Subject: Sulfur analysers for the fuel inspection laboratories

We buy by tender for the state fuel inspection and customs laboratories. We need a bench analyser for traces of sulfur, with a furnace, an ultraviolet fluorescence detector to ISO 20846 and an automatic sample changer. Together the laboratories will take 150 a year.

Solids and thick oils, up to 30 mg, come in our stock ceramic boats: 45 x 12 x 8 mm, with a 4 mm hole in each end tab, 35 mm apart. Liquids, up to 100 microlitres, come in 2 mL vials, 12 x 32 mm. One unattended run must take at least 40 boats and five liquids. Each sample is heated in argon, then burned in oxygen at up to 1,100 °C. Light fuels must not evaporate while they wait at the furnace, and room air must not enter with the sample.

The bench place is 1,300 mm wide and 600 mm deep, under a shelf at 700 mm. Nothing that we lift in may weigh over 35 kg. There is one 230 V, 16 A circuit, and argon and oxygen at 3 bar.

The combustion tubes wear out. Our own staff must be able to change them without moving the instrument. IEC 61010-1 applies. Mains and hot parts must be out of reach in use, the heating must go off when the furnace is opened, and a second, independent device must guard against overheating.

This is a good middle-class instrument: price counts in the award, but so do lost working days. We expect a maker with the usual instrument trade behind it: casting, moulding, machining, sheet metal, glassblowing, electronics assembly, coating and catalogue parts.

---

**What the brief loads**

The payload is tiny: a 5 g boat and 30 mg of sample. The hard cases are heat (1,100 °C beside a cooled sample), air leaks, tube changes and reach over 40 boats. Moving parts carry mostly their own weight, estimated at 6.2 kg on the long axis.

**Three units in a row**

| Question | Taken | Alternative, and why it loses |
|---|---|---|
| Housing | Detector, furnace and changer, 220, 320 and 500 mm wide | One cabinet: 73 kg in one lift, against 35 |
| Heater | Two hinged halves | One-piece heater: the 390 mm outer tube must leave endways, but the detector stands 46 mm from the furnace |
| Sample mover | X-Y-Z arm over a flat tray | Turntable: 40 boats at 20 mm pitch make it about 345 mm across. It fits, but vials and syringe need a second mover |
| Boat feed | Magnets acting through a closed quartz tube | Push rod: its 290 mm stroke runs through a sliding seal, which can let air in as it wears |
| Covers | Folded sheet | Mouldings: a tool for each shape, spread over 150 sets a year |

With gaps of 46 and 75 mm, the row is 1,161 mm wide.

**Burning the sample, and changing the tubes**

The heater is 260 mm long. Its four coils of 350 W give 1,400 W. It is rated 1,200 °C, and a separate limiter trips at 1,150 °C. Fibre about 34 mm thick surrounds the chamber; the shells are assumed to stay near 100 °C, which is to be tested.

Argon carries the vapour through a 21 mm inner tube into a 30 mm outer tube, where oxygen joins. For the final burn, a third valve sends oxygen to the boat itself.

To change the tubes, staff remove the guard, oxygen union, outlet cover, outlet elbow and slot cover, and open the heater. The joined pair moves 15 mm left, lifts 16 mm and swings out through the front door.

The outlet elbow stands in the 46 mm gap beside the detector, which is wide enough for a hand. A cover on two thumb screws, slotted for the air, and a plate welded behind it close the elbow in. The tube guard has to lift off over the tubes, so it can't be shut behind and toward the inlet; a folded screen on the link plate covers what it leaves open.

**Keeping light fuel in and air out**

A thermoelectric cooler sits under the stainless inlet block, and a duct leads its fan's air between the sink's fins. Argon flushes the inlet while the lid is open; after closing, a separate valve vents the air without sending it through the furnace. The lid's sponge cord needs 20 N. The motor gives 1.6 N·m / 34 mm = 47 N.

**One head for boats and liquids**

Boats lie seven by seven, at 46 x 20 mm. Two spring-shut fingers hold them. The solenoid's 1.5 mm stroke opens each jaw by 1.5 x 54 / 21 = 3.9 mm, so the gap grows from 11 to 18.7 mm and also clears a vial cap.

The same head carries a 100 µL syringe with 60 mm of stroke. At 200 steps a turn, one full step moves the plunger 2 / 200 = 0.01 mm, or 0.017 µL. Liquids enter a quartz boat through a septum. That boat needs one free tray place in a mixed run, leaving 48 for solids.

**Forces against drives**

X and Y are to reach 200 mm/s in 0.1 s, so acceleration is 2 m/s². Masses are estimates.

| Axis | Needs | Rated |
|---|---|---|
| X | 6.2 kg x 2 = 12 N, plus friction | 26 N |
| Y | 2.7 kg x 2 = 5 N, plus friction | 20 N |
| Z | 0.75 kg x 9.8 = 7 N lifting; 8 N of guide springs when piercing; septum friction | 60 N |
| Plunger | Syringe friction, to be measured | 25 N |
| Lid | 20 N x 34 mm = 0.7 N·m, plus its weight | 1.6 N·m |
| Boat feed | Friction of a 50 g ladle and its rail; the magnets' hold is to be tested | 20 N |

X and Y use NEMA 17 steppers and 20-tooth pulleys; Z uses a Tr8 x 4 screw. With the arm forward, all 6.2 kg taken at the tool's 0.33 m lever gives 20 N·m. Over the 15 mm X rail and its two blocks that is 20 / 0.015 / 2 = 670 N on one side of each block, against about half of its 4.61 kN rating, 2.3 kN.

Z has no brake. Its weight turns the screw with only 7 N x 4 / 2π = 4.5 N·mm, which friction and motor detent should hold; this is to be tried with the power off.

**Seeing the flash, not the lamp**

Four mirrors reflect 206 to 224 nm and step the beam over a ridge; this and the lower mirrors' black glass stop the lamp's straight light. The photomultiplier looks square to the beam through a 300 to 400 nm filter. The cell is held at 55 °C. A 16 mm acetal ring passes only 0.31 x 0.0030 / 0.016 = 0.06 W/K toward the photomultiplier, apart from its screws.

**Pieces for 150 sets a year**

| Family | Material | Process |
|---|---|---|
| Cabinets and covers | Steel DC01, 1.5 mm; 1.0 mm on the moving arm | Laser cut, folded, powder coated |
| Heater shells, tray, bin | Stainless 304 | Laser cut, folded |
| Plates of axes and base | Aluminium 6061-T6 | Mostly laser cut, then drilled or milled |
| Inlet block, lid, fingers | Stainless 304 | Milled |
| Cell and mirror housing | Aluminium 6061-T6, black anodised | Milled |
| Optical barrels | Aluminium 6061-T6, black anodised | Turned |
| Slider, vial rack | Acetal | Milled |
| Belt clamps, magnet yoke, fan duct | PA12 | Sintered from powder |

Sheet parts need room for bends, and thin sheet mostly takes M3 screws in pressed-in nuts. Rails, motors, quartzware, heaters, valves, flow controllers and supplies are bought.

**Looms, gas lines and assembly**

Flat ribbons follow X, Y and Z and plug into a small board on each moving stage. Gas runs in 4 mm PTFE tube. Each unit has its own fused inlet and 24 V supply.

The chassis and covers are welded and coated first. Gas parts, board and heater follow, then the tubes, hood and hinged door. The optics are built on their plate, and the changer from its base upward. The furnace is then linked to the levelled changer, the tubes are pushed home, outlet elbow, outlet cover and tube guard go on, and the detector is set beside them. A rear hatch opens on the thermocouples and heater leads.

**Check against the brief**

- Boats and liquids: met; 49 places, or 48 in a mixed run, and six liquids beside rinse and waste. Every place is 3 mm or more from the X and Y stops.
- 100 µL: not shown; it takes the plunger's whole 60 mm, from stop to stop, with nothing to spare for tolerances and the nut's play. The top ledge must sit higher, or the dose be drawn in two parts.
- ISO 20846 performance: to be tested.
- 1,100 °C at the sample: to be tested; the heater is rated 1,200 °C.
- Evaporation and air: to be tested with the arm's guard shut, as the cooler's warm air may then return to its fan. The block should run 15 to 20 K below the room.
- Bench: to be checked with the arm's guard, plugs and hoses in place; without them, and with the furnace door shut, about 1,180 x 516 x 600 mm over nipples, switch and gas unions. The open door reaches about 200 mm in front of the changer.
- 35 kg a lift: estimated 27 kg for the heaviest unit, without the arm's guard; to be weighed with it.
- Mains: met; 2,290 W / 230 V = 10 A.
- Gas at 3 bar: to be tested; the valves are rated 6 bar, but flow controllers and hose nipples have still to be confirmed.
- Tube change: the route needs no unit moved; to be tried with staff.
- IEC 61010-1: missed until the outlet cover has socket screws and the arm and furnace door named below are made safe; the rest is to be tested. A deck keeps the mains parts away from the door's opening, though the heater's insulated leads run below it.
- Heating off on opening, and a second guard: met in the circuit; door switch, heater switch and limiter each drop the contactor.
- Hot parts out of reach: missed until the furnace door has a lock and the outlet cover has socket screws. The outlet elbow and the tubes' joint are closed in, but the outlet cover's two thumb screws undo by hand. IEC 61010-1 counts only guards that need a tool, so socket screws must replace them. The widest opening, 148 - 138 = 10 mm high where the oxygen tube leaves the guard, keeps out a 12 mm test finger. The detector stands 2.5 mm from the elbow's cover, and may stand up to 9 mm further off. The temperatures of elbow, joint and their covers are to be tested, and the cooling air has to be checked with the covers on.
- 150 a year: suited to these processes. Price: not costed. Lost working days: not estimated; tube life and the hours for tube changes and repairs have to be found by trial.

I accept these weak spots, all but two, which must be put right and tried before release. The steppers run without encoders, so a jam loses position until homing. The arm is open and has no emergency stop; the front rocker switch cuts its drives. It could pinch a hand or drive the needle into it, so a clear guard must close off its reach, with a switch that stops the drives on opening; its size within the bench place has to be worked out. The furnace door has no temperature lock. It must get one that also holds without power and lets go only when the heater is cool enough to touch; tube changes will have to wait for that. The lock's bolt, its temperature sensor and the way to open it after a power cut have still to be worked out. The model still lacks this lock and the arm's guard with its switch. Against dust the rails have covers but no bellows. Under the 700 mm shelf, the furnace's hood and the head's cover can't be lifted straight off, so for those jobs the tubes come out, the unit's link and lines to its neighbours are undone, and it is lifted out onto a clear bench.

design.py (build123d, millimetres) builds the pieces and their assembly, and ends with product, the parts list, where each made piece names the folder of its shop programs. Part 1 of 6:

FILE: design.py
"""Trace sulfur analyser: fluorescence detector, split tube furnace and a Cartesian sample changer for boats and syringes."""

import math
from collections import defaultdict, namedtuple
from contextlib import contextmanager
from functools import partial

from build123d import *


# Single pieces are drawn from the origin under the furnace's front left corner; repeated ones about their own seat.
# A pair is a span (from, to) along one axis.

# ---------------------------------------------------------------- sheet, both cabinets
SHEET, THIN = 1.5, 1.0  # standing and moving covers; the inside bend radius is one thickness
SEAM = 0.3  # between neighbouring covers
LIP = 18  # flanges that take screws
FOOT_H, CABINET_TOP = 15, 500
FLOOR = FOOT_H + SHEET
ROOF = CABINET_TOP - SHEET
BEVEL = 10  # upright front edges
BUTTON_Z, BUTTON_X, LAMP_X = 463, 44, 75  # from the cabinet's left side
OVERLAY_T, OVERLAY_H, OVERLAY_X = 0.5, 42, 22
BADGE_X, BADGE_L, BADGE_H = 252, 96, 32
INLET_CUT = (27.5, 32)  # IEC 60320 C14 with fuse drawer, screws 40 apart
BIG_FAN, SMALL_FAN, FAN_T = 120, 60, 25
FAN_PITCH = {BIG_FAN: 105, SMALL_FAN: 50}
BOARD_T, BOARD_LIFT, BOARD_EDGE, BOARD_R, BOARD_HOLE, BOARD_PROP = 1.6, 8, 5, 3, 3.2, 14  # boards
GAS_TUBE_D, GAS_BORE, GAS_HEIGHT = 4, 2.5, 15  # every gas line is PTFE tube of 4 outside; the units' ports lie 15 above their seats
NECK_D, NECK_L, NUT_ACROSS, NUT_L, SOCKET_L = 9.5, 6, 12, 12, 13.5  # twin-ferrule compression ends for 4 mm tube
END_L = NECK_L + NUT_L
UNION_D, UNION_ACROSS, UNION_HEAD, UNION_ENDS, LOCK_NUT_H = 10, 14, 5, (-32, 21.5), 4  # M10 x 1 bulkhead unions; their ends from the panel's inner face
FITTING_L, FITTING_SOCKET = 15, 10

# ---------------------------------------------------------------- furnace
FURNACE_X, FURNACE_Y = (0, 320), (0, 430)
FURNACE_MID = sum(FURNACE_X) / 2
FURNACE_SEAM_Y, DOOR_TOP, HOOD_BOTTOM = 42, 277, 262
WINDOW_X, GRIP_Z, GRILLE_Z = (18, 302), (220, 245), (96, 206)
GRIP_DEEP, GRIP_LIP = 31, 21  # the recess rises behind the door's skin, for the fingers to hook
GRILLE_HOLE, GRILLE_PITCH = 3.2, 5
DOOR_AXIS, DOOR_HINGE_X, DOOR_SWITCH_X = (5, 12), (60, 260), 250
DOOR_HINGE_PITCH, DOOR_STUD_PITCH, DOOR_STUD_Z, DOOR_SCREW_Y = 30, 22, 27, 14
BUFFER_SIZE, BUFFER_PITCH = (20, 17.5, 6), 10  # the shut door lies against it
PARTITION_Z, PARTITION_Y = 290, (44, 400)  # its flanges; the deck itself runs on to the front and rear panels
TUBE_Y, TUBE_Z = 172, 142
OUTER_D, INNER_D, TUBE_WALL = 30, 21, 1.5  # quartz tubes
TUBE_PLAY, RING_SEAT, RING_DEEP = 0.8, 3.3, 2.6  # drawn quartz strays by 1.5 %: sockets are wide, and the O-rings centre the tubes
OUTER_X, INNER_X, OUTLET_X = (16, 368), (110, 400), -16
TAPER_D, TAPER_L, TAPER_SOCKET_D, TAPER_GRIP = 29.2, 22, 34, (343, 372)  # ISO 383 ground joint 29/22 between the two tubes, and the shoulders that its clip bears on
BALL_D, BALL_GRIP, CLIP_T, CLIP_BITE = 12.7, (-7.2, 5.5), 0.8, 0.2  # ISO 641 ball joint S13 at the outlet
OXYGEN_ARM, ELBOW_REACH, ELBOW_H, ELBOW_R = (336, TUBE_Y + 28, TUBE_Z), 19, 110, 8  # the gas cools in the quartz elbow before it meets a plastic union
# To change the tubes: take off guard, oxygen union, outlet cover, outlet elbow and slot cover, and open the heater. Take the pair by its joint, draw it 15 to the left, lift it 16,
# swing it out by the door, and draw it in through the wall and over the heater. The two tubes are parted and joined on the bench.
TUBE_SLOT, TUBE_WINDOW, COVER_LAP = ((FURNACE_SEAM_Y, 192), (124, 176)), ((132, 212), (116, 176)), 16  # y and z, in the left and the right wall
OUTLET_COVER, OUTLET_TABS, OUTLET_NOTCH = ((-43.5, -8), (68, 208), (80, 286)), ((84, 104), (204, 226)), (-23.5, -15.5)  # x, y and z of the cover round the outlet elbow; z of its tabs; x of the gas tube's way out
HATCH_X, HATCH_Z = (22, 298), (60, 250)  # opening behind the heater
HEATER_L, HEATER_W, HEATER_H, CHAMBER_D = 260, 120, 60, 48  # each half
HEATER_BORE, COLLAR_L = 36, 18  # soft collars close the ends, and let the tube lie 3 off the axis
HANDLE_PITCH, HANDLE_REACH, HANDLE_FOOT, HANDLE_DROP = 90, 40, 3.5, 76
APRON_W, APRON_T, APRON_GAP, APRON_Z, HEATER_SWING = 110, 2, 12, (-86, 45), 60  # the shield that carries the handle, clear of the hot shells
APRON_FACE = TUBE_Y - HEATER_W / 2 - APRON_GAP - APRON_T
HEATER_SWITCH, SWITCH_NOSE, STRIKER_W, STRIKER_T, STRIKER_TOP = (249, 285), 12.5, 20, 3, 279  # pressed only while the heater is shut
HEATER_REAR = TUBE_Y + HEATER_W / 2
HEATER_AXIS = (HEATER_REAR + 5, TUBE_Z)
HEATER_HINGE_U, PROBE_U, STAND_U, LEAD_U = (-95, 95), (-62, -48, 48, 62), 100, 30  # along the tube, from the heater's middle
PROBE_DROP, PROBE_L, LEAD_DROP = 20, 70, 42  # each zone has a control and a limiter probe, which stand 23 free in its chamber, under the tube
LEAD_HOLE, DECK_HOLE, GAS_HOLE = 10, 32, 6  # each takes a bush
FURNACE_FANS = [(x, FURNACE_Y[1], 160) for x in (90, 230)]  # rear panel and hatch
FURNACE_INLET = (260, FURNACE_Y[1], 360)
GAS_LANES = (28, 76, 124, 160)  # argon; oxygen supply and burn-out; oxygen forward; oxygen back. 25 or more of tube lie free between any two nuts
FURNACE_UNIONS = [(x, FURNACE_Y[1], PARTITION_Z + GAS_HEIGHT) for x in GAS_LANES[:2]]
FURNACE_SOCKET = (180, FURNACE_Y[1], 360)
FURNACE_SUPPLY = (250, 230, PARTITION_Z)  # gas and electrical deck
RELAYS = [(x, 330, PARTITION_Z) for x in (190, 245)]
CONTACTOR, LIMITER = (292, 330, PARTITION_Z), (250, 110, PARTITION_Z)
VALVES = [(GAS_LANES[lane], y, PARTITION_Z) for lane, y in ((0, 346), (2, 298), (1, 272))]  # argon, oxygen, burn-out
GAS_TEES = [(GAS_LANES[0], 214, 1), (GAS_LANES[2], 214, -1), (GAS_LANES[1], 355, 1)]  # x, y and the side of the branch: burn-out, dryer purge, oxygen supply
TEE_BODY, TEE_EAR, VALVE_SIZE, FLOW_SIZE, DRYER_SIZE = 15, 13, (20, 28, 55), (28, 76, 100), (20, 160, 26)  # each without its compression ends
FLOW_CONTROLLERS = [(GAS_LANES[0], 104, PARTITION_Z), (GAS_LANES[3], 246, PARTITION_Z)]
BUFFER_TANK, TANK_D, TANK_L, TANK_AXIS, TANK_EAR, SADDLE_T = (95, FURNACE_Y[1] - SHEET, 385), 60, 100, 33, 34, 5  # on the rear panel
FURNACE_BOARD, FURNACE_BOARD_SIZE = (120, 110, PARTITION_Z), (140, 100)
DECK_EARTHS = {(290, 385): {"furnace inlet": "-X"}, (225, 385): {"furnace supply": "+X", "deck front": "-X"}, (280, 412): {"deck hood": "+X"}}  # studs, and the way of each tag
CHASSIS_EARTHS = {(195, 265): {"chassis lower": "-X", "chassis upper": "+X"}, (160, 380): {"chassis hatch": "+X"}, (215, 62): {"chassis door": "-Y"}}
DECK_HOLES = [(140, 345, PARTITION_Z), (205, 68, PARTITION_Z)]  # for the looms and tubes
PURGE_HOLES, FAN_LEAD_HOLES = [(100, 325, PARTITION_Z), (FURNACE_X[0], 390, 200)], [(x, 411.5, PARTITION_Z) for x in (120, 210)]
SWITCH_LEAD_HOLE = (280, HEATER_SWITCH[1], PARTITION_Z)
DRYER, PURGE_U = (FURNACE_X[0], 335, TUBE_Z), 55  # on the warm left wall, close behind the tube's outlet

# ---------------------------------------------------------------- detector
DETECTOR_X, DETECTOR_Y = (-266, -46), (15, 390)
DETECTOR_MID = sum(DETECTOR_X) / 2
DETECTOR_SEAM_Y, SIDE_TOP = 50, 485
DETECTOR_BACK = DETECTOR_Y[1] - SHEET
VENT_Y, VENT_Z, VENT_SLOT, VENT_PITCH, VENT_COUNT = 74, 333, (3, 26), (8, 30), (14, 4)
BENCH_Y, BENCH_Z, BENCH_W, BENCH_LIP = (73, 345), 240, 180, 14  # stand of the optics
BRACE_LEG, BRACE_H = 22, 60  # its two side braces
MOUNT_H, PLATE_T, OPTICS_Y = 15, 8, (66, 350)
OPTICS_Z = BENCH_Z + MOUNT_H + PLATE_T
CELL_Y, CELL_W, CELL_LIFT, CELL_BORE = (93, 187), 70, 10, 32
STOP_Y, STOP_HOLE, ENTRY_BORE = (155, 157), 9, 16  # the entry bore trims the beam, and the web behind it hides that rim from the viewed spot
CELL_MID, BEAM_Z = sum(CELL_Y) / 2, OPTICS_Z + CELL_LIFT + CELL_W / 2
CELL_TOP = BEAM_Z + CELL_W / 2
CELL_PORTS = [(DETECTOR_MID + CELL_W / 2, y, BEAM_Z) for y in (110, 168)]
CELL_HEATER, CELL_PROBE = [(DETECTOR_MID - CELL_W / 2, CELL_MID, BEAM_Z + dz) for dz in (-25, 0)]
LENS_D, LENS_EDGE, LENS_R, LENS_GAP, APERTURE, LENS_SEAL, FILTER_T = 25, 2, 22.9, 6.5, 22, 1.2, 2
FOCUS_R = 27.6  # at 214 nm this lens gathers the parallel beam about 45 behind its flat face
LENS_T, FOCUS_T = [LENS_EDGE + r - math.sqrt(r**2 - LENS_D**2 / 4) for r in (LENS_R, FOCUS_R)]
LENS_LAND, FOCUS_LAND = [round(t - r + math.sqrt(r**2 - APERTURE**2 / 4), 1) for t, r in ((LENS_T, LENS_R), (FOCUS_T, FOCUS_R))]  # a lens's thickness where the spacer bears on its crown
LENS_STACK = LENS_SEAL + 2 * LENS_LAND + LENS_GAP
LAMP_STACK, FOCUS_STACK = [LENS_SEAL + land + LENS_GAP for land in (LENS_LAND, FOCUS_LAND)]
MULTIPLIER_SEAT, FUNNEL_L, DIODE_SEAT = 8, 24, 10
BREAK_T = 16
FLANGE_D, FLANGE_T, FLANGE_PITCH, SLEEVE_L = 66, 6, 38, 44
MULTIPLIER_D, MULTIPLIER_L, MULTIPLIER_BORE, CUSHION_T, PAD_T = 28.5, 108, 29.6, 2, 3  # the tube lies between a rubber ring and a foam pad, which is squeezed by 1
HOUSING_D, HOUSING_L = 38, MULTIPLIER_SEAT + CUSHION_T + MULTIPLIER_L
COWL_D, COWL_SKIRT, COWL_T, COWL_HOLE = 44, 14, 3, 5  # the housing's light-tight cap
MIRROR_FILTER = (DETECTOR_MID, CELL_Y[1] + SLEEVE_L + 25, OPTICS_Z)
FILTER_X, FILTER_L, FILTER_TOP, FILTER_BORE = (DETECTOR_MID - 16, DETECTOR_MID + 14), 50, BEAM_Z + 48, 16  # the mirror filter's housing, whose bores end below the lower mirrors' top edges
FILTER_FLOOR, FILTER_WALL, FILTER_LID_T = DETECTOR_MID - 12, 2.5, 2
MIRROR_SIZE, MIRROR_SPAN, MIRROR_RISE = (20, 24, 3), 22, 28  # four band mirrors at 45 degrees lift the beam, carry it on by the span, and bring it back to its line
XENON_LAMP, LAMP_SIZE = (DETECTOR_MID, CELL_Y[1] + SLEEVE_L + 80, OPTICS_Z), (54, 60, 72)
DETECTOR_BOARD, DETECTOR_BOARD_SIZE = (DETECTOR_MID - 20, 140, FLOOR), (130, 100)  # lower deck
DETECTOR_SUPPLY = (DETECTOR_MID - 35, 270, FLOOR)
DETECTOR_FAN = (DETECTOR_MID, DETECTOR_BACK - SHEET, 410)
DETECTOR_INLET, DETECTOR_SOCKET = [(DETECTOR_MID + dx, DETECTOR_BACK, 70) for dx in (-50, 15)]
DETECTOR_UNIONS = [(DETECTOR_MID + dx, DETECTOR_BACK, BEAM_Z) for dx in (90, 64)]  # sample in and out
DETECTOR_EARTHS = {(-176, 372): {"detector inlet": "-X"}, (-146, 372): {"detector supply": "+X"}, (-110, 44): {"floor front": "-X"},
                   (DETECTOR_X[0] + 13, 300): {"floor left": "-Y"}, (DETECTOR_X[1] - 13, 300): {"floor right": "-Y"}}

# ---------------------------------------------------------------- changer: base and beam
BASE_X, BASE_Y, BASE_T = (395, 895), (-50, 410), 8
BASE_TOP = FLOOR + BASE_T
BASE_INSET, CORNER_R = 3.5, 20
FASCIA_X, FASCIA_TOP, POST_X, POST_TOP = 497, 80, 838, 146
PLINTH_TOP, PLINTH_REAR = 43, 96
SHELF_X, SHELF_Y, SHELF_TOP = 486, 127, 164
BEAM_Y, BEAM_STEP, BEAM_TOP = 250, 244, 260
CAP_Y, SLOT_W = (280, 328), 10  # the saddle's legs run on both sides of the cap
PANEL_Z, PANEL_LAMPS, ROCKER_X, ROCKER_CUT = 51, (762, 792, 822), 843, (19.2, 13)
FASCIA_OVERLAY_X, FASCIA_OVERLAY_Z = (511, 864), 47
NIPPLES = [(BASE_X[1], y, 31) for y in (143, 201)]
SAMPLER_FEET, LEVELLING = [(419, -31), (850, 60), (430, 375), (860, 375)], 2  # by so much up or down they level the inlet to the furnace
SAMPLER_BOARD, SAMPLER_BOARD_SIZE = (638, 42, BASE_TOP), (210, 110)
SAMPLER_SUPPLY = (680, 330, BASE_TOP)
SAMPLER_EARTHS = {name: (x, y, BASE_TOP) for name, x, y in (("base inlet", 800, 392), ("base supply", 735, 392), ("base front", 690, -30), ("base rear", 850, 388), ("base shelf", 670, 150))}
SAMPLER_INLET, SAMPLER_SOCKET = (790, BASE_Y[1], 90), (600, BASE_Y[1], 90)
LOOM_GATES = ((520, 560), (780, 820))  # notches for the looms in the walls that stand on the base
MAINS_GATE, MAINS_HOLE = (866, 38), 10  # x and z of the bushed holes through which the switch wires run alone
PAN_X, PAN_Y, PAN_LIFT = (FASCIA_X, POST_X - 1), (-47, 124), 75
PAN_TOP = BASE_TOP + PAN_LIFT + THIN
TRAY_X, TRAY_Y, TRAY_Z = (506.5, 832.5), (-35, 111), (107, 173)
TRAY_MID = (sum(TRAY_X) / 2, sum(TRAY_Y) / 2)
BOAT_PITCH, BOAT_ROWS = (46, 20), 7
BOAT_L, BOAT_W, BOAT_RIM, KEEL_L, KEEL_W, KEEL_H = 45, 12, 4, 28, 9, 4
TRAY_POSTS, POST_D = [(x, y) for x in (517, 760) for y in (-12, 88)], 8
CONE_D, CONE_TIP, CONE_H, CONE_PLAY = 16, 6, (12.5, 24.5), 0.3  # they catch the tray's skirt from 5 aside
CONE_X, CONE_Y = [(low + THIN + CONE_PLAY + CONE_D / 2, high - THIN - CONE_PLAY - CONE_D / 2) for low, high in (TRAY_X, TRAY_Y)]
TRAY_KEY = (600, TRAY_Y[1] - THIN / 2)  # this cone stands in a notch of the rear skirt; a reversed tray lands on its tip
TRAY_CONES = [(620, CONE_Y[0]), (CONE_X[1], CONE_Y[0]), (CONE_X[0], CONE_Y[1]), (CONE_X[1], CONE_Y[1]), TRAY_KEY]
BIN_X, BIN_Y, BIN_TOP = (400, 494), (-49, 29), 98
BOW_PITCH, BOW_D, BOW_REACH, BOW_Z = 76, 6, 26, 92  # the handle on the screws in the bin's rear wall
VIAL_D, VIAL_H, VIAL_TOP, VIAL_CAP_H = 11.6, 32, 173, 6  # 2 mL autosampler vials
VIAL_ROW, VIAL_PITCH, VIAL_COUNT = (675, 141), 15, 8  # sunk in the shelf behind the tray: six for samples and standards, then rinse and waste
VIAL_SEATS = [(VIAL_ROW[0] + (k - (VIAL_COUNT - 1) / 2) * VIAL_PITCH, VIAL_ROW[1]) for k in range(VIAL_COUNT)]
VIAL_FLOOR, RACK_SIZE, RACK_BOTTOM, RACK_PITCH = VIAL_TOP - VIAL_H - 1, (138, 17), 137, 127
FENCE_Y, FENCE_X, FENCE_TOP = 126, (390, 484), 176
FENCE_SLOT, FENCE_SLOT_X, FENCE_SLOT_PITCH, FENCE_SLOTS, FENCE_SLIT = (7.5, 16), 403, 10.5, 7, ((FENCE_X[0], 150), (19, 2), 1)
COOLER_FAN = (440, FENCE_Y, 120)
DUCT_X, DUCT_Z, DUCT_WALL, DUCT_BOSS = (409, 471), (79.5, 151), 1.5, 9.5  # leads all of the fan's air into the fins
DUCT_DEEP, DUCT_KNEE, DUCT_MOUTH_W, DUCT_END = (135.7, 146), (124, 130), 42, 220  # its back, ahead of the sink and above it
BRACKET_FACE = FENCE_Y - FAN_T - 2 * SHEET  # the boat sensor's bracket, on the fan guard's top right screw
SENSOR_BRACKET_X, SENSOR_BRACKET_Z, SENSOR_POST, SENSOR_LEDGE = (440, 470), (134, 154), (452, 169), ((452, 466), 8)  # its post's right edge and top; its ledge's span and reach
HOLDER_X, HOLDER_Z, HOLDER_SHADE, HOLDER_TRAVEL = (445, 470), (152, 175), 7, 3  # the sensor's holder is set for height in a slot behind the post
BOAT_SENSOR, BOAT_SENSOR_SIZE, BOAT_SENSOR_PITCH = (461, BRACKET_FACE + SHEET, 166), (11, 16, 6), 9  # the middle of its back
LEAD_Y, CLIP_REACH = BRACKET_FACE - 3, 8  # its lead, and how far the clip holds it from its screw
SHIELD_X, SHIELD_Y, SHIELD_TOP = (404, 485), 240, 169  # behind the inlet; its top is narrow, to clear the open lid
LINK_FRONT, LINK_TAB_Y, LINK_T = FENCE_Y - LIP, (152, 242), 2  # its tab and its flange on the furnace lie behind the guard's front
GUARD_X, GUARD_REAR, GUARD_CHEEK = (FURNACE_X[1] + 0.5, FENCE_X[0] - 0.5), 213, (13, 96)  # the cheek's notch, which clears the tube's gland, and its lower edge, both from the top
GUARD_SKIRT = (347, 120)  # x and z; the rear wall hangs down beside the oxygen union
JOINT_SCREEN = ((325, 386.5), (151, 215.5), (118, 138))  # x, y, and the tops of its side and its rear
LOUVRE_X, LOUVRE_Z, LOUVRE_H, LOUVRE_PITCH, LOUVRES, LOW_LOUVRES = (329, 381), 128, 3.5, 6.5, 7, 13  # the low ones are in the front only
RIB_FOOT, RIB_TOP, RIB_H, FENCE_RIB_X, GUARD_RIB_X = 22, 6, 128, 401, 384  # behind the fence and the tube guard

# ---------------------------------------------------------------- changer: axes
Rail = namedtuple("Rail", "width height waist pitch sink top gap block_w block_l steel_l holes deep")
RAIL_9 = Rail(9, 6.5, 7.4, 20, 3.5, 10, 2, 20, 28.9, 18.9, (10, 15), 3)  # miniature profile rails
RAIL_12 = Rail(12, 8, 10, 25, 4.5, 13, 3, 27, 45.4, 32.4, (20, 20), 3.5)
RAIL_15 = Rail(15, 10, 12.6, 40, 4.5, 16, 4, 32, 42.1, 26.7, (20, 25), 4)
Nema = namedtuple("Nema", "side pitch thread deep corner")
NEMA_17, NEMA_11, PILOT_D = Nema(42.3, 31, 3, 4.5, 4.5), Nema(28, 23, 2.5, 2.5, 2.5), 22
TOOTH_PITCH, PULLEY_TEETH, BELT_W, BELT_LINE = 2, 20, 6, 5  # GT2; the belt runs 5 off its plate
PULLEY_R = PULLEY_TEETH * TOOTH_PITCH / (2 * math.pi)
DRIVE_T, CLAMP_FACE, CLAMP_PITCH = 8, 13, 14
STOP_D, STOP_H = 6, 8
TOOL_X, TOOL_Y, TOOL_Z = 432, TUBE_Y, 192
X_RANGE, Y_RANGE, Z_RANGE, PLUNGER_STROKE, GUIDE_STROKE = (-29, 379), (-198, 3), (-60, 40), 60, 34
BOAT_RANGE, LID_SWING, GRIP_STROKE = (-290, 3), 110, 1.5
OVERTRAVEL, BUMPER_H = 3, 4.5  # every working position lies this far or further from the stops of X and Y

BED_X, BED_Y, BED_Z = (398, 892), (263, 323), (196, 216)
UPRIGHT_X, UPRIGHT_T = (485, 835), 10
X_RAIL_Y, X_RAIL_L, X_BLOCK_GAP = 303, 494, 43
X_FACE, X_BELT_Z, X_PULLEYS = BED_Y[1] + DRIVE_T, 173, (420, 876)
SADDLE_X, SADDLE_Z, SADDLE_FLOOR = (430, 510), (BED_Z[1] + RAIL_15.top, 263), 241
SADDLE_MID = sum(SADDLE_X) / 2
SADDLE_LEGS, LEG_T = (CAP_Y[0] - 5, CAP_Y[1] + 5), 6
X_FLAG = (SADDLE_MID, SADDLE_LEGS[0])
LOOM_X, LOOM_Y, LOOM_SHELF_X, LOOM_SHELF_Z = 491, 378, (416, 690), 140  # the X loom rolls on its shelf
RIBBON_WAY = 15  # for flat cables of 12.7 and their 10-pole plugs
LOOM_NOTCH = ((LOOM_X, SADDLE_LEGS[1] + 7), (RIBBON_WAY, 28), 4.5)
DECK_X, DECK_Y, DECK_TOP = (420, 516), (270, 396), SADDLE_Z[1] + PLATE_T
CARRIAGE_X, CARRIAGE_Y, CARRIAGE_Z = (410, 519), (279, 400), (263.5, 394)  # the lower edge clears the beam's screw heads
ARM_X, ARM_Y, ARM_Z, NOSE = (462, 519), (-40, CARRIAGE_Y[0] - SEAM), (259, 360), 20
SPINE_X, SPINE_Y, SPINE_Z = (473, 473 + DRIVE_T), (-32, 392), (264, 346)
ARM_STANDOFF = ARM_X[1] - THIN - SPINE_X[1]
SPINE_TAB_Y, SPINE_TAB_TOP = (282, 362), 390  # carries the carriage board
BRACKET_Y, BRACKET_W, BRACKET_H, BRACKET_T = (284, 392), 40, 30, 5
Y_RAIL_Z, Y_RAIL_Y, Y_BLOCK = 293, (2, 252), 225
Y_BELT_Z, Y_PULLEYS, Y_FLAG = 322, (350, -10), (248, 272)
HEAD_X, HEAD_Y, HEAD_Z, HEAD_R = (404, 461), (152, 274), (262, 600), 3
HEAD_SKIRT, HEAD_WINDOW, HEAD_ROUND = 362, 422, 22
BACK_X, BACK_Y, BACK_Z = (454, SPINE_X[0] - RAIL_12.top), (166, 271), (266, 542)  # head plate
HEAD_LOOM, SPINE_LOOM = (266, 353), (278, 279)
Z_RAIL_Y, Z_RAIL_Z, Z_BLOCKS, Z_FLAG = 235, (327, 497), (405, 435), (253, 340)
Z_SCREW, Z_SCREW_L, Z_LEAD, MOTOR_PLATE_T = (427, 238), 160, 4, 6
MOTOR_PLATE_Y, SENSOR_WAY = (156, 259), (447, 211)  # the looms pass behind this plate, and the home sensor's lead through a bush in it
SLIDE_X, SLIDE_Y = (440, BACK_X[0] - RAIL_9.top), (178, 258)
LEDGE_X, LEDGE_Y, LEDGE_T, LEDGE_Z = (410, SLIDE_X[0]), (164, 228), 10, (312, 352)
SYRINGE_Z = LEDGE_Z[1] + LEDGE_T
SLIDER_X, SLIDER_Y, SLIDER_Z = (412, 438), (164, 209), (375, 393)
TOP_LEDGE_Z = SLIDER_Z[1] + PLUNGER_STROKE
PLUNGER_MOTOR_Z = TOP_LEDGE_Z + LEDGE_T
PLUNGER_SCREW, PLUNGER_SCREW_L, PLUNGER_LEAD, PLUNGER_FLAG = (425, 197), 92, 2, (429, 185)
PLUNGER_RODS = [(PLUNGER_SCREW[0] + dx, PLUNGER_SCREW[1]) for dx in (-9, 9)]
ROD_D, ROD_SEAT, BUTTON_SEAT, BUTTON_END, NUT_POCKET = 4, 4, 378, TOOL_Y + 4, 5.5
CHEEK_NOTCH, JAM_NUT = ((158, 386.5), (24, 23), 2), (7, 6)
GUIDE_RODS = [(x, 220) for x in (419, 434)]
BUSH_D, BUSH_L, BUSH_SEAT = 8, 12, 9  # linear ball bushes, bonded into the ledges with the rods in them
BARREL_D, BARREL_L, NEEDLE_TIP = 7, 66, TOOL_Z + 10  # 100 microlitre gastight syringe
BARREL_SLOT, NEEDLE_SLOT = ((TOOL_X, TOOL_Y - 8), (BARREL_D + 0.8, BARREL_D + 16.8), BARREL_D), ((TOOL_X, TOOL_Y - 7), (2.5, 12), 1.25)
BARREL_RING = LEDGE_Z[1] + 3  # raised by the plunger's stroke, the syringe leaves the ledges to the front
GRIPPER_X, GRIPPER_Y, GRIPPER_Z = (414, 443), (158, 226), (242, 256)  # the body lies up behind the arm
GUIDE_STOP = LEDGE_Z[0] - GRIPPER_Z[1] - GUIDE_STROKE
GUIDE_ROD_L = SYRINGE_Z - BUSH_SEAT + BUSH_L - GRIPPER_Z[1]
SOLE_Z, SOLE, NEEDLE_EYE, NEEDLE_EYE_L, NEEDLE_BORE = TOOL_Z + 8, (12, 6), 1, 6, 3.5  # the foot between the fingers stands on a cap, and shrouds and leads the needle
FINGER_W, FINGER_GAP, FINGER_T, FINGER_TOP = 16, 11, 3, 270
PIVOT_V, PIVOT_Z, PIVOT_D, HEEL = 6.5, 246, 3, 3.5
JAW_T, JAW_STEP, FINGER_R, TOOTH_R = 1.5, (TOOL_Z + 15, TOOL_Z + 21), 4.2, 2.1  # the thin jaws, the slope down to them, and the inside corners
FORK, FINGER_WINDOW, NEEDLE_WAY, NEEDLE_WAY_V = ((0, TOOL_Z), (8, 28), 4), ((2, TOOL_Z + 31), (7, 7), 1.6), ((0, PIVOT_Z), (3.2, 16), 1.6), 2.8  # middle, size, radius
BUTTON_SLOT, STEM_SLOT = ((TOOL_X, BUTTON_SEAT + 2.5), (9, 5), 1.6), ((TOOL_X, TOOL_Y - 6), (2.2, 14.2), 1.1)
Spring = namedtuple("Spring", "wire outer coils free fitted")
GUIDE_SPRING, FINGER_SPRING = Spring(0.45, 5.6, 34, 74, LEDGE_Z[0] - GRIPPER_Z[1]), Spring(0.5, 5, 12, 22, FINGER_GAP + 3)  # each jaw presses with 1 N; opening takes 4.8 to 5.8 N
SOLENOID_SIZE = (16, 24, 14)
SOLENOID_PAD_Y, SOLENOID_PAD_Z = (186, 208), (GRIPPER_Z[1], GRIPPER_Z[1] + 4)  # the pad lifts the solenoid to a long lever on the rear finger
SOLENOID_Y, SOLENOID_Z = TOOL_Y + 24, SOLENOID_PAD_Z[1] + SOLENOID_SIZE[2] / 2
FINGER_SPRING_U, FINGER_SPRING_Z = 4.4, PIVOT_Z + 12.5  # beside the needle, and under the barrel when the gripper is pushed up

# ---------------------------------------------------------------- changer: inlet and boat drive
INLET_X, INLET_Y, INLET_Z = (394, 484), (TUBE_Y - 20, TUBE_Y + 20), (122, 160)
LOAD_X, PORT_X, MOUTH = 448, TOOL_X + X_RANGE[0] + OVERTRAVEL, (50, 24)
LID_L, LID_W, LID_T, LID_AXIS, LID_SHAFT, LINK_W = 60, 36, 8, (206, 147), 6, 3
LID_X = (LOAD_X - LID_L / 2, LOAD_X + LID_L / 2)
LID_SHAFT_X, SHAFT_FLAT, COUPLING_X = (LID_X[0] - 12, 491), 1, 483
VANE_R, VANE_LOBES = 10.5, ((0, 3), (LID_SWING, 5))  # the lid's angle at which each lobe is in the switch, and its width
LID_MOTOR_L, LID_CORD = 73, 2.3  # the sponge cord gives 30 % under 20 N; the motor presses with 47 N
PORT_D, PORT_PITCH, PORT_DEEP, SEPTUM_T, CAP_H = 8, 0.75, 7.5, 2, 11
KNURL_D, PLUG_NECK, PLUG_NOSE, RELIEF = 10, 6.8, 1.7, 1.5
CAP_REACH, CAP_BORE, CAP_FUNNEL = PORT_DEEP - SEPTUM_T + 0.3, 2, 5  # the cap squeezes the septum by 0.3; a 90 degree funnel leads the needle in
GLAND_W, GLAND_PLATE_T, GLAND_PITCH = 36, 3, 26
GUIDE_TUBE_X, SIDE_ARM, STUB_D = (476, 880), (862, TUBE_Y + 28, TUBE_Z), 6  # closed quartz tube; the carrier gas enters at its far end and sweeps the whole inlet
GAS_HOLES = [(FURNACE_X[1], y, TUBE_Z) for y in (224, 236)]
INLET_PROBE = (479, INLET_Y[0], TUBE_Z - 9)
COOLER_W, COOLER_T, SINK_LIFT, SINK_Y, SINK_W, FIN_H = 40, 4, 85, (136, 226), 72, 28
SINK_Z = (BASE_TOP + SINK_LIFT, INLET_Z[0] - COOLER_T)
LAGGING_T, LAGGING_X, LAGGING_REAR, LAGGING_WINDOW = COOLER_T, 474, 214, (57, 41)  # foam under the cold block and on its front
TRACK_X, TRACK_Y, TRACK_TOP = (512, 889), (195, 195 + DRIVE_T), 128
BOAT_RAIL_Z, BOAT_RAIL_X, PUSHER_X, BOAT_BELT_Z, BOAT_PULLEYS = 106, (516, 866), 835, 66, (866, 524)
PUSHER_Y, PUSHER_TOP, BOAT_FLAG_Z = (TRACK_Y[0] - RAIL_12.top - PLATE_T, TRACK_Y[0] - RAIL_12.top), 122, 85
LADLE_Z, LID_BRACKET_T, GROOVE_DEEP = TUBE_Z - 5, 5, 1.6
YOKE_X, YOKE_SIZE, YOKE_GAP, MAGNET_D, MAGNET_T = 805, (24, 36), INNER_D + 2, 12, 5  # two magnets draw the ladle through the guide tube's wall, so no seal slides
FOLLOWER_D, FOLLOWER_L, LADLE_PIN = 17.4, 30, 3
REST_X = (868, 888)
# Argon from the front nipple flushes the inlet while the lid is open; once it is shut, the air is let out by the rear nipple, and not through the furnace.
PURGE_PORTS, PURGE_VALVES = [(x, LID_AXIS[0] + 8, TUBE_Z - 5) for x in (LOAD_X - 12, LOAD_X + 12)], [(x, 224, BASE_TOP) for x in (630, 738)]  # vent, flush
ELBOW_BODY, ELBOW_STANDOFF = 10, 17  # swivel elbows, whose tubes drop behind the heat sink
FLUSH_ORIFICE, ORIFICE_L = 0.2, 1  # in the flush's elbow; it meters the argon, so that the sample stays in its boat

# ---------------------------------------------------------------- the boards' plugs, from each board's middle
MOTION_PLUGS = {"24 V": (88, 46), "X loom 1": (-44, 46), "X loom 2": (-22, 46), "X motor": (-62, 46), "X home": (-75, 46), "lid motor": (-88, 46), "serial": (-3, 46), "boat motor": (68, 46), "boat home": (52, 46),
                "vent valve": (27, 46), "flush valve": (38, 46),
                "cooler": (-97, 22), "inlet probe": (-97, 8), "fan": (-97, -6), "boat sensor": (-97, -20), "lid home": (-97, -34), "lamps": (74, -46)}
FURNACE_PLUGS = {"24 V": (62, 32), "limiter": (62, 16), "zone 1": (62, -8), "zone 2": (62, -24), "relay 1": (50, 42), "relay 2": (38, 42), "fan 1": (26, 42), "fan 2": (14, 42), "serial": (0, 42),
                 "flow 2": (-16, 42), "valve 2": (-30, 42), "flow 1": (-44, 42), "valve 1": (-62, 26), "valve 3": (-62, 0), "lamp": (-48, -42)}
DETECTOR_PLUGS = {"24 V": (44, 42), "serial": (28, 42), "fan": (-44, 42), "flash": (-57, 26), "heater": (-57, 10), "probe": (-57, -4), "reference": (-57, -18), "multiplier": (57, -10), "lamp": (-40, -42)}
# The loom boards carry DIN 41651 box headers for the ribbons, and JST XH headers for the motors, sensors and solenoid.
LoomBoard = namedtuple("LoomBoard", "seat way along size plugs")
LOOM_LIFT = 6
CARRIAGE_BOARD = LoomBoard((SPINE_X[1], 322, 370), "+X", "+Y", (80, 40),
                           {"X loom 1": (-1, -6), "X loom 2": (-1, 6), "Y loom 1": (-22.5, -6), "Y loom 2": (-22.5, 6), "Y home": (17, 0), "Y motor": (28, 0)})
HEAD_BOARD = LoomBoard((430, 180, BACK_Z[1] + MOTOR_PLATE_T), "+Z", "+X", (48, 48),
                       {"Y loom 1": (-11, 0), "Y loom 2": (0, 0), "Z loom": (11, 0), "Z motor": (-6.5, 17.5), "Z home": (7, 17.5)})
SLIDE_BOARD = LoomBoard((SLIDE_X[0], 251, 406), "-X", "+Z", (84, 14), {"Z loom": (4, 0), "plunger motor": (22.5, 0), "plunger home": (-13.5, 0), "solenoid": (-24.5, 0)})

# ---------------------------------------------------------------- screws: where each head bears, and the way that it faces
WAYS = {"+X": (1, 0, 0), "-X": (-1, 0, 0), "+Y": (0, 1, 0), "-Y": (0, -1, 0), "+Z": (0, 0, 1), "-Z": (0, 0, -1)}
PITCH = {2: 0.4, 2.5: 0.45, 3: 0.5, 4: 0.7, 5: 0.8, 8: 1.25}
CLINCH_HOLE, STUD_COLLAR, TAG_T, LOCK_T, WASHER_T = 4.2, 0.8, 0.8, 0.9, 0.8  # M3 self-clinching nuts; M4 weld studs, ring terminals, lock washers and washers
CLEARANCE = {2: 2.4, 2.5: 2.9, 3: 3.4, 4: 4.5, 5: 5.5}
Screws = namedtuple("Screws", "kind d length way at")


def grid(xs, ys, zs):
    """Every point with these coordinates; each is one value or several."""
    xs, ys, zs = [v if isinstance(v, (list, tuple)) else [v] for v in (xs, ys, zs)]
    return [(x, y, z) for x in xs for y in ys for z in zs]


def about(middle, pitch):
    return (middle - pitch / 2, middle + pitch / 2)


def inset(span, by):
    return (span[0] + by, span[1] - by)


def row(span, pitch):
    """As many places as go into the span at this pitch, centred, 5 or more from its ends."""
    count = int((span[1] - span[0] - 10) // pitch) + 1
    return [sum(span) / 2 + (k - (count - 1) / 2) * pitch for k in range(count)]


def both_sides(xs, spots):
    return [Screws("Cover", 3, 6, way, [(x, y, z) for y, z in spots]) for way, x in zip(("-X", "+X"), xs)]


def fan_screws(centres, size, way, stack):
    return Screws("Pan", 3, 30, way, [p for x, y, z in centres for p in grid(about(x, FAN_PITCH[size]), y + WAYS[way][1] * stack, about(z, FAN_PITCH[size]))])


def rear_screws(centre, pitch, flange):
    return Screws("Pan", 3, 8, "+Y", grid(about(centre[0], pitch), centre[1] + flange, centre[2]))


def ear_screws(centres, dx, dy):
    """Two screws through the ears, 3 thick, of each unit that stands on a deck."""
    return Screws("Pan", 3, 8, "+Z", [(x + k * dx, y + k * dy, z + 3) for x, y, z in centres for k in (-1, 1)])


def board_holes(size):
    """One at each corner, and two more in a long board; a strip has one at each end."""
    columns = [*about(0, size[0] - 2 * BOARD_EDGE), *[BOARD_PROP] * (size[0] > 150)]
    return [(x, y) for x in columns for y in (about(0, size[1] - 2 * BOARD_EDGE) if size[1] > 4 * BOARD_EDGE else [0])]


def board_screws(centre, size):
    x, y, z = centre
    return Screws("Pan", 3, 6, "+Z", [(x + u, y + v, z + BOARD_LIFT + BOARD_T) for u, v in board_holes(size)])


def loom_screws(loom):
    seat = Plane(loom.seat, WAYS[loom.along], WAYS[loom.way])
    return Screws("Pan", 3, 12, loom.way, [tuple(seat.from_local_coords((u, v, LOOM_LIFT + BOARD_T))) for u, v in board_holes(loom.size)])


def studs(screws, depth):
    """The studs of the standoffs into which these screws go, so far behind their heads."""
    return Screws("Stud", screws.d, 6, screws.way, [tuple(Vector(p) - Vector(WAYS[screws.way]) * depth) for p in screws.at])


def motor_screws(way, spots):
    return Screws("Cap", 3, 12, way, spots)


FURNACE_FEET = Screws("Pan", 3, 8, "-Z", grid(inset(FURNACE_X, 26), (28, 395), FOOT_H - 4))
FRONT_SCREWS = both_sides(FURNACE_X, [(50, 317), (50, 418)])
HOOD_SCREWS = both_sides(FURNACE_X, [(104, 270), (380, 270)])
HOOD_REAR_SCREWS = both_sides(FURNACE_X, [(417, 319), (417, 456)])
GRIP_SCREWS, GRILLE_SCREWS = [Screws("Pan", 3, 6, "-Y", grid(inset(FURNACE_X, 23), 0, z)) for z in (256, 45)]
DOOR_HINGE_SCREWS = Screws("Pan", 3, 6, "-Z", grid([v for x in DOOR_HINGE_X for v in about(x, DOOR_HINGE_PITCH)], DOOR_SCREW_Y, FOOT_H - SHEET))
DOOR_STUDS = Screws("Stud", 4, 10, "+Y", grid([v for x in DOOR_HINGE_X for v in about(x, DOOR_STUD_PITCH)], SHEET, DOOR_STUD_Z))
BUFFER_SCREWS = Screws("Cap", 3, 8, "-Z", grid(about(FURNACE_MID + 5, BUFFER_PITCH), DOOR_SCREW_Y, FOOT_H - 1))
CATCH_SCREWS = Screws("Pan", 3, 8, "-Z", grid(about(FURNACE_MID, 30), 14, PARTITION_Z - SHEET - 3))
DOOR_SWITCH_SCREWS = Screws("Pan", 3, 8, "-Z", grid(about(DOOR_SWITCH_X, 30), 14, PARTITION_Z - SHEET - 3))
HEATER_SWITCH_SCREWS = Screws("Pan", 3, 8, "-Z", grid(about(HEATER_SWITCH[0], 30), HEATER_SWITCH[1], PARTITION_Z - SHEET - 3))
STAND_FOOT_SCREWS = Screws("Pan", 3, 6, "-Z", grid(about(FURNACE_MID, 2 * STAND_U + 22), about(TUBE_Y, 70), FOOT_H))
SHELL_STAND = Screws("Pan", 3, 6, "-Z", grid(about(0, 2 * STAND_U - 22), about(0, 70), -HEATER_H - SHEET))  # on a heater half, about its own axis
SHELL_HINGE = Screws("Pan", 3, 12, "+Y", grid([v for u in HEATER_HINGE_U for v in about(u, 26)], HEATER_W / 2 + 2, -16))
SHELL_FRONT = Screws("Pan", 3, 10, "-Y", grid(about(0, HANDLE_PITCH), -HEATER_W / 2, -25))  # they pin the fibre
APRON_SCREWS = Screws("Pan", 3, 12, "-Y", grid(about(FURNACE_MID, HANDLE_PITCH), TUBE_Y - HEATER_W / 2 - APRON_T, TUBE_Z - SHELL_FRONT.at[0][2]))
HANDLE_SCREWS = Screws("Pan", 3, 8, "-Y", grid(about(FURNACE_MID, HANDLE_PITCH), APRON_FACE - HANDLE_FOOT, TUBE_Z - HANDLE_DROP))
STRIKER_SCREWS = Screws("Pan", 3, 8, "+Z", [(FURNACE_MID - x, TUBE_Y + y, TUBE_Z + HEATER_H + STRIKER_T) for x, y, _ in SHELL_STAND.at[:2]])
SHELL_PROBE = Screws("Pan", 3, 6, "+Y", grid(PROBE_U, HEATER_W / 2 + SHEET, -PROBE_DROP - 10))
FURNACE_FAN_SCREWS = fan_screws(FURNACE_FANS, BIG_FAN, "+Y", SHEET)
HATCH_SCREWS = Screws("Cover", 3, 6, "+Y", grid(inset(HATCH_X, -9), FURNACE_Y[1] + SHEET, inset(HATCH_Z, 10)))
SLOT_COVER_SCREWS = Screws("Thumb", 3, 8, "-X", [(FURNACE_X[0] - SHEET, 60, TUBE_SLOT[1][1] + 8), (FURNACE_X[0] - SHEET, TUBE_SLOT[0][1] + 4, TUBE_SLOT[1][0] - 8)])
OUTLET_COVER_SCREWS = Screws("Thumb", 3, 8, "-X", grid(FURNACE_X[0] - SHEET, OUTLET_COVER[1][0] - 14, [sum(zs) / 2 for zs in OUTLET_TABS]))
FURNACE_REAR_SCREWS = [rear_screws(FURNACE_INLET, 40, 3), rear_screws(FURNACE_SOCKET, 25, 1)]
SMALL_SUPPLY_HOLES, LARGE_SUPPLY_HOLES = (74, 62), (117, 77)
FURNACE_SUPPLY_SCREWS, DETECTOR_SUPPLY_SCREWS = [
    Screws("Pan", 3, 4, "-Z", grid(about(x, SMALL_SUPPLY_HOLES[0]), about(y, SMALL_SUPPLY_HOLES[1]), z - SHEET)) for x, y, z in (FURNACE_SUPPLY, DETECTOR_SUPPLY)]
EARS = {"relay": (0, 23.8), "contactor": (0, 32), "limiter": (0, 42), "valve": (14, 0), "flow": (18, 0), "dryer": (14, 0), "lamp": (32, 0)}
DECK_SCREWS = [ear_screws(spots, *EARS[name]) for name, spots in (("relay", RELAYS), ("contactor", [CONTACTOR]), ("limiter", [LIMITER]), ("valve", VALVES), ("flow", FLOW_CONTROLLERS))]
TANK_SCREWS = Screws("Pan", 3, 8, "+Y", grid(BUFFER_TANK[0], FURNACE_Y[1], about(BUFFER_TANK[2], 2 * TANK_EAR)))
FURNACE_BOARD_SCREWS = board_screws(FURNACE_BOARD, FURNACE_BOARD_SIZE)
DECK_SCREWS.append(Screws("Pan", 3, 8, "+Z", [(x - side * TEE_EAR, y, PARTITION_Z + 3) for x, y, side in GAS_TEES]))
DRYER_SCREWS = Screws("Pan", 3, 8, "-X", grid(DRYER[0] - 3, DRYER[1], about(DRYER[2], 2 * EARS["dryer"][0])))

DETECTOR_FEET = Screws("Pan", 3, 8, "-Z", grid(inset(DETECTOR_X, 25), (55, 372), FOOT_H - 4))
SIDE_STRIP_SCREWS = both_sides(DETECTOR_X, [(57, 248), (57, 477)])
SIDE_FLOOR_SCREWS = both_sides(DETECTOR_X, [(57, 25)])
SIDE_REAR_SCREWS = both_sides(DETECTOR_X, [(376, z) for z in (25, 248, 477)])
DETECTOR_TOP_SCREWS = Screws("Cover", 3, 6, "+Y", grid(about(DETECTOR_MID, 150), DETECTOR_Y[1], 489))
BENCH_SCREWS = Screws("Pan", 3, 6, "-Z", grid(about(DETECTOR_MID, 110), inset(BENCH_Y, -8.5), FOOT_H))
MOUNT_SCREWS = Screws("Cap", 4, 6, "-Z", grid(about(DETECTOR_MID, 140), inset(OPTICS_Y, 30), BENCH_Z - SHEET))
CELL_SCREWS = Screws("Cap", 4, 25, "-Z", grid(about(DETECTOR_MID, 54), about(CELL_MID, 50), OPTICS_Z - PLATE_T))
END_CAP_SCREWS, SLEEVE_SCREWS = [Screws("Cap", 3, 12, way, grid(about(DETECTOR_MID, FLANGE_PITCH), y, about(BEAM_Z, FLANGE_PITCH))) for way, y in zip(("-Y", "+Y"), inset(CELL_Y, -FLANGE_T))]
HOUSING_SCREWS = Screws("Cap", 3, 30, "+Z", grid(about(DETECTOR_MID, FLANGE_PITCH), about(CELL_MID, FLANGE_PITCH), CELL_TOP + BREAK_T + FLANGE_T))
COWL_SCREWS = [Screws("Pan", 3, 6, way, [(side * COWL_D / 2, 0, HOUSING_L - COWL_SKIRT / 2)]) for way, side in (("-X", -1), ("+X", 1))]  # about the housing's seat; they end in its wall
LAMP_SCREWS = ear_screws([XENON_LAMP], *EARS["lamp"])
FILTER_SCREWS = Screws("Cap", 4, 16, "-Z", grid(DETECTOR_MID, about(MIRROR_FILTER[1], 30), OPTICS_Z - PLATE_T))
FILTER_LID_SCREWS = Screws("Pan", 3, 8, "+X", grid(FILTER_X[1] + FILTER_LID_T, about(MIRROR_FILTER[1], 36), (BEAM_Z - 25, FILTER_TOP - 7)))
DETECTOR_FAN_SCREWS = fan_screws([DETECTOR_FAN], BIG_FAN, "+Y", SHEET)
DETECTOR_REAR_SCREWS = [rear_screws(DETECTOR_INLET, 40, 3), rear_screws(DETECTOR_SOCKET, 25, 1)]
DETECTOR_BOARD_SCREWS = board_screws(DETECTOR_BOARD, DETECTOR_BOARD_SIZE)

FASCIA_SCREWS = Screws("Pan", 3, 8, "-Z", grid((530, 690, 850), BASE_Y[0] + 11, FOOT_H) + grid(BASE_X[1] - 11, (0, 100), FOOT_H))
SHELF_SIDE_SCREWS = Screws("Pan", 3, 8, "-Z", grid(BASE_X[1] - 11, (165, 232), FOOT_H))
SHELF_FOOT_SCREWS = Screws("Pan", 3, 8, "+Z", grid((500, 670, 860), SHELF_Y - 10, BASE_TOP + SHEET))
END_FOOT_SCREWS = [Screws("Pan", 3, 8, "-Z", grid(x, (275, 345), FOOT_H)) for x in inset(BASE_X, 11)]
BEAM_FRONT_SCREWS = Screws("Cover", 3, 6, "-Y", grid(inset(BASE_X, 9), BEAM_Y, (178, 224)))
BEAM_CAP_SCREWS = Screws("Cover", 3, 6, "+Z", grid(inset(BASE_X, 9), 312, BEAM_TOP))
BEAM_REAR_SCREWS = [Screws("Cover", 3, 6, "+Z", grid(inset(BASE_X, 9), 392, BEAM_TOP)), Screws("Cover", 3, 6, "+Y", grid(inset(BASE_X, 9), BASE_Y[1], (50, 224)))]
SAMPLER_REAR_SCREWS = [rear_screws(SAMPLER_INLET, 40, 3), rear_screws(SAMPLER_SOCKET, 25, 1)]
SAMPLER_SUPPLY_SCREWS = Screws("Pan", 3, 12, "-Z", grid(about(SAMPLER_SUPPLY[0], LARGE_SUPPLY_HOLES[0]), about(SAMPLER_SUPPLY[1], LARGE_SUPPLY_HOLES[1]), FLOOR - 1))
SAMPLER_EARTH_SCREW = Screws("Cap", 4, 8, "+Z", [(x, y, z + TAG_T + LOCK_T) for x, y, z in SAMPLER_EARTHS.values()])
SAMPLER_BOARD_SCREWS = board_screws(SAMPLER_BOARD, SAMPLER_BOARD_SIZE)
SHELF_PROPS = Screws("Stud", 4, 6, "+Z", grid((600, 750), BEAM_Y - 6, SHELF_TOP - SHEET))  # the shelf lid's rear edge lies on them
SHELF_LID_SCREWS = Screws("Cover", 4, 8, "+Z", [(x, SHELF_Y + 13, SHELF_TOP) for x, _, _ in SHELF_PROPS.at])  # behind the tray
RACK_SCREWS = Screws("Pan", 3, 8, "+Z", grid(about(VIAL_ROW[0], RACK_PITCH), VIAL_ROW[1], SHELF_TOP))
BOW_SCREWS = Screws("Pan", 3, 6, "-Y", grid(about(sum(BIN_X) / 2, BOW_PITCH), BIN_Y[1] - THIN, BOW_Z))
SHIELD_SCREWS = Screws("Pan", 3, 8, "+Z", grid((432, 470), SHIELD_Y - 9, BASE_TOP + SHEET))
PLINTH_SCREWS = Screws("Cover", 3, 6, "+Z", grid((410, 480), (42, 84), PLINTH_TOP))
PAN_SCREWS = Screws("Cap", 4, 8, "+Z", grid((555, 580, 790), -27, PAN_TOP))
POST_STUDS = Screws("Stud", 4, 7, "+Z", [(x, y, PAN_TOP) for x, y in TRAY_POSTS])
TRAY_GUIDE_SCREWS = Screws("Pan", 3, 8, "-Z", grid(FASCIA_X + 4.5, (-34, -16), PAN_TOP - THIN))
CONE_SCREWS = Screws("Pan", 3, 8, "-Z", [(x, y, PAN_TOP - THIN) for x, y in TRAY_CONES])
FENCE_SCREWS = Screws("Pan", 3, 8, "+Z", grid((404, 476), FENCE_Y - 10, BASE_TOP + SHEET))
COOLER_FAN_SCREWS = fan_screws([COOLER_FAN], SMALL_FAN, "-Y", FAN_T + SHEET)
HOLDER_SCREW = Screws("Pan", 3, 6, "-Y", [(448.5, BRACKET_FACE, 158)])
BOAT_SENSOR_SCREWS = Screws("Cap", 2, 8, "-Y", grid(BOAT_SENSOR[0], BOAT_SENSOR[1] - BOAT_SENSOR_SIZE[2], about(BOAT_SENSOR[2], BOAT_SENSOR_PITCH)))
LEAD_CLIP_SCREW = Screws("Cap", 2, 4, "-Y", [(BOAT_SENSOR[0] - CLIP_REACH, BRACKET_FACE - SHEET, 150.5)])
DUCT_SCREWS = Screws("Tapping", 2.9, 9.5, "-Y", grid((432, 462), FENCE_Y, DUCT_Z[0] - DUCT_BOSS / 2))
BOAT_SENSOR_SEAT = (COOLER_FAN[0] + FAN_PITCH[SMALL_FAN] / 2, BRACKET_FACE, COOLER_FAN[2] + FAN_PITCH[SMALL_FAN] / 2)
LINK_BASE_SCREWS = Screws("Pan", 3, 8, "+Z", grid(405, inset(LINK_TAB_Y, 8), BASE_TOP + LINK_T))
LINK_WALL_SCREWS = Screws("Cover", 3, 6, "+X", grid(FURNACE_X[1] + LINK_T, (160, 204), 38))  # both before the joint screen's rear wall, within reach from the front
GUARD_SCREWS = Screws("Cover", 3, 6, "+Z", grid(inset(GUARD_X, 9), FENCE_Y - 10, BASE_TOP + LINK_T + SHEET))

UPRIGHT_SCREWS = Screws("Cap", 5, 20, "-Z", grid(UPRIGHT_X, (275, 325), FLOOR))
BED_SCREWS = Screws("Cap", 4, 25, "+Z", grid(UPRIGHT_X, (275, 316), BED_Z[1] - 4.5))
X_PLATE_SCREWS = Screws("Cap", 4, 16, "+Y", grid((460, 580, 710, 855), X_FACE, sum(BED_Z) / 2))
X_RAIL_SCREWS = Screws("Cap", 3, 12, "+Z", grid(row(about(sum(BED_X) / 2, X_RAIL_L), RAIL_15.pitch), X_RAIL_Y, BED_Z[1] + RAIL_15.height - RAIL_15.sink))
X_MOTOR_SCREWS = motor_screws("+Y", grid(about(X_PULLEYS[0], NEMA_17.pitch), X_FACE, about(X_BELT_Z, NEMA_17.pitch)))
X_SENSOR_SCREW = Screws("Pan", 3, 8, "+Z", [(X_FLAG[0] + X_RANGE[0] - 9, X_FLAG[1], BED_Z[1] + 2)])
SADDLE_SCREWS = Screws("Cap", 3, 12, "+Z", grid([v for x in about(SADDLE_MID, X_BLOCK_GAP) for v in about(x, RAIL_15.holes[0])], about(X_RAIL_Y, RAIL_15.holes[1]), SADDLE_FLOOR))
HANGER_X, HANGER_W, HANGER_T = SADDLE_MID + 2, 24, 3
HANGER_SCREWS = Screws("Cap", 3, 10, "+Y", grid(about(HANGER_X, CLAMP_PITCH), X_FACE + CLAMP_FACE + HANGER_T, (SADDLE_Z[0] + SADDLE_FLOOR) / 2))
X_CLAMP_SCREWS = Screws("Tapping", 2.9, 13, "+Y", grid(about(HANGER_X, CLAMP_PITCH), X_FACE + CLAMP_FACE + HANGER_T, X_BELT_Z))
DECK_SADDLE_SCREWS = Screws("Cap", 3, 12, "+Z", grid(inset(SADDLE_X, 6), SADDLE_LEGS, DECK_TOP - 3.5))
BRACKET_FOOT_SCREWS = Screws("Cap", 4, 12, "+Z", grid(SPINE_X[0] - 25, (296, 350, 380), DECK_TOP + BRACKET_T))
BRACKET_WALL_SCREWS = Screws("Cap", 4, 12, "-X", grid(SPINE_X[0] - BRACKET_T, (325, 360, 384), DECK_TOP + 19))
ARM_SCREWS = Screws("Cover", 3, 6, "+X", grid(ARM_X[1], (-14, 130, 226, 255), 309) + [(ARM_X[1], -14, 270)])
CARRIAGE_SCREWS = Screws("Cover", 3, 6, "+X", grid(CARRIAGE_X[1], (298, 311), (288, 308)))
Y_RAIL_SCREWS = Screws("Cap", 3, 10, "-X", grid(SPINE_X[0] - RAIL_12.height + RAIL_12.sink, row(Y_RAIL_Y, RAIL_12.pitch), Y_RAIL_Z))
Y_MOTOR_SCREWS = motor_screws("-X", grid(SPINE_X[0], about(Y_PULLEYS[0], NEMA_17.pitch), about(Y_BELT_Z, NEMA_17.pitch)))
Y_STOPS = Screws("Stud", 3, 5, "-X", grid(SPINE_X[0], [Y_BLOCK + end + k * (RAIL_12.block_l + STOP_D) / 2 for end, k in zip(Y_RANGE, (-1, 1))], Y_RAIL_Z + 10))
Y_SENSOR_SCREW = Screws("Pan", 3, 8, "-X", [(SPINE_X[0] - 2, Y_FLAG[0] + 9, Y_FLAG[1])])
Y_BLOCK_SCREWS = Screws("Cap", 3, 6, "-X", grid(BACK_X[1] - 3, about(Y_BLOCK, RAIL_12.holes[0]), about(Y_RAIL_Z, RAIL_12.holes[1])))
Y_CLAMP_SCREWS = Screws("Tapping", 2.9, 16, "-X", grid(BACK_X[0], about(Y_BLOCK, CLAMP_PITCH), Y_BELT_Z))
HEAD_SCREWS = Screws("Cover", 3, 6, "+X", grid(HEAD_X[1], 173, (367, 379)) + grid(HEAD_X[1], (225, 244, 263), 412))
Z_RAIL_SCREWS = Screws("Cap", 3, 8, "-X", grid(BACK_X[0] - RAIL_9.height + RAIL_9.sink, Z_RAIL_Y, row(Z_RAIL_Z, RAIL_9.pitch)[::2]))
Z_STOPS = Screws("Stud", 3, 5, "-X", grid(BACK_X[0], Z_RAIL_Y + 8, [z + end + k * (RAIL_9.block_l + STOP_D) / 2 for z, end, k in zip(Z_BLOCKS, Z_RANGE, (-1, 1))]))
Z_SENSOR_SCREW = Screws("Pan", 3, 6, "-X", [(BACK_X[0] - 2, Z_FLAG[0], Z_FLAG[1] + Z_RANGE[1] + 9)])
MOTOR_PLATE_SCREWS = Screws("Cap", 3, 12, "+Z", grid(sum(BACK_X) / 2, (BACK_Y[0] + 10, *about(Z_SCREW[1], 32)), BACK_Z[1] + MOTOR_PLATE_T))  # tightened with the slide at the top, so that the nut centres the screw
Z_MOTOR_SCREWS = Screws("Cap", 3, 10, "-Z", grid(about(Z_SCREW[0], NEMA_17.pitch), about(Z_SCREW[1], NEMA_17.pitch), BACK_Z[1]))
Z_BLOCK_SCREWS = Screws("Cap", 3, 6, "-X", grid(SLIDE_X[0] + 0.5, about(Z_RAIL_Y, RAIL_9.holes[1]), [v for z in Z_BLOCKS for v in about(z, RAIL_9.holes[0])]))
Z_NUT_SCREWS = Screws("Cap", 3, 10, "+Z", grid(Z_SCREW[0], about(Z_SCREW[1], 16), PLUNGER_MOTOR_Z + 3.5))
LEDGE_SCREWS = [Screws("Pan", 3, 10, "+X", grid(SLIDE_X[1], (184, 208), z + LEDGE_T / 2)) for z in LEDGE_Z]
TOP_LEDGE_SCREWS = Screws("Pan", 3, 10, "+X", grid(SLIDE_X[1], (219, 253), TOP_LEDGE_Z + LEDGE_T / 2))
LEDGE_DOWELS = [Screws("Dowel", 3, 8, "+X", grid(SLIDE_X[1], ys, z + LEDGE_T / 2)) for ys, z in (*[((191, 202), z) for z in LEDGE_Z], ((227, 245), TOP_LEDGE_Z))]
CHEEK_SCREWS = [Screws("Pan", 3, 6, "-X", [(LEDGE_X[0] - THIN, y, z + LEDGE_T / 2)]) for y, z in ((208, LEDGE_Z[0]), (208, LEDGE_Z[1]), (219, TOP_LEDGE_Z))]
PLUNGER_MOTOR_SCREWS = Screws("Cap", 2.5, 8, "-Z", grid(about(PLUNGER_SCREW[0], NEMA_11.pitch), about(PLUNGER_SCREW[1], NEMA_11.pitch), PLUNGER_MOTOR_Z - 6))
PLUNGER_NUT_SCREWS = Screws("Cap", 2, 10, "+Z", grid(PLUNGER_SCREW[0], about(PLUNGER_SCREW[1], 14), SLIDER_Z[1] - NUT_POCKET + 3))
PLUNGER_SENSOR_SCREW = Screws("Pan", 3, 8, "+Z", [(PLUNGER_FLAG[0] - 9, PLUNGER_FLAG[1], SYRINGE_Z + 2)])
FLANGE_THUMB_SCREW = Screws("Thumb", 3, 8, "+Z", [(TOOL_X - 8, TOOL_Y - 1, SYRINGE_Z + 2)])
BUTTON_THUMB_SCREW = Screws("Thumb", 3, 30, "+Z", [(TOOL_X, TOOL_Y, BUTTON_SEAT + 2 + 30)])
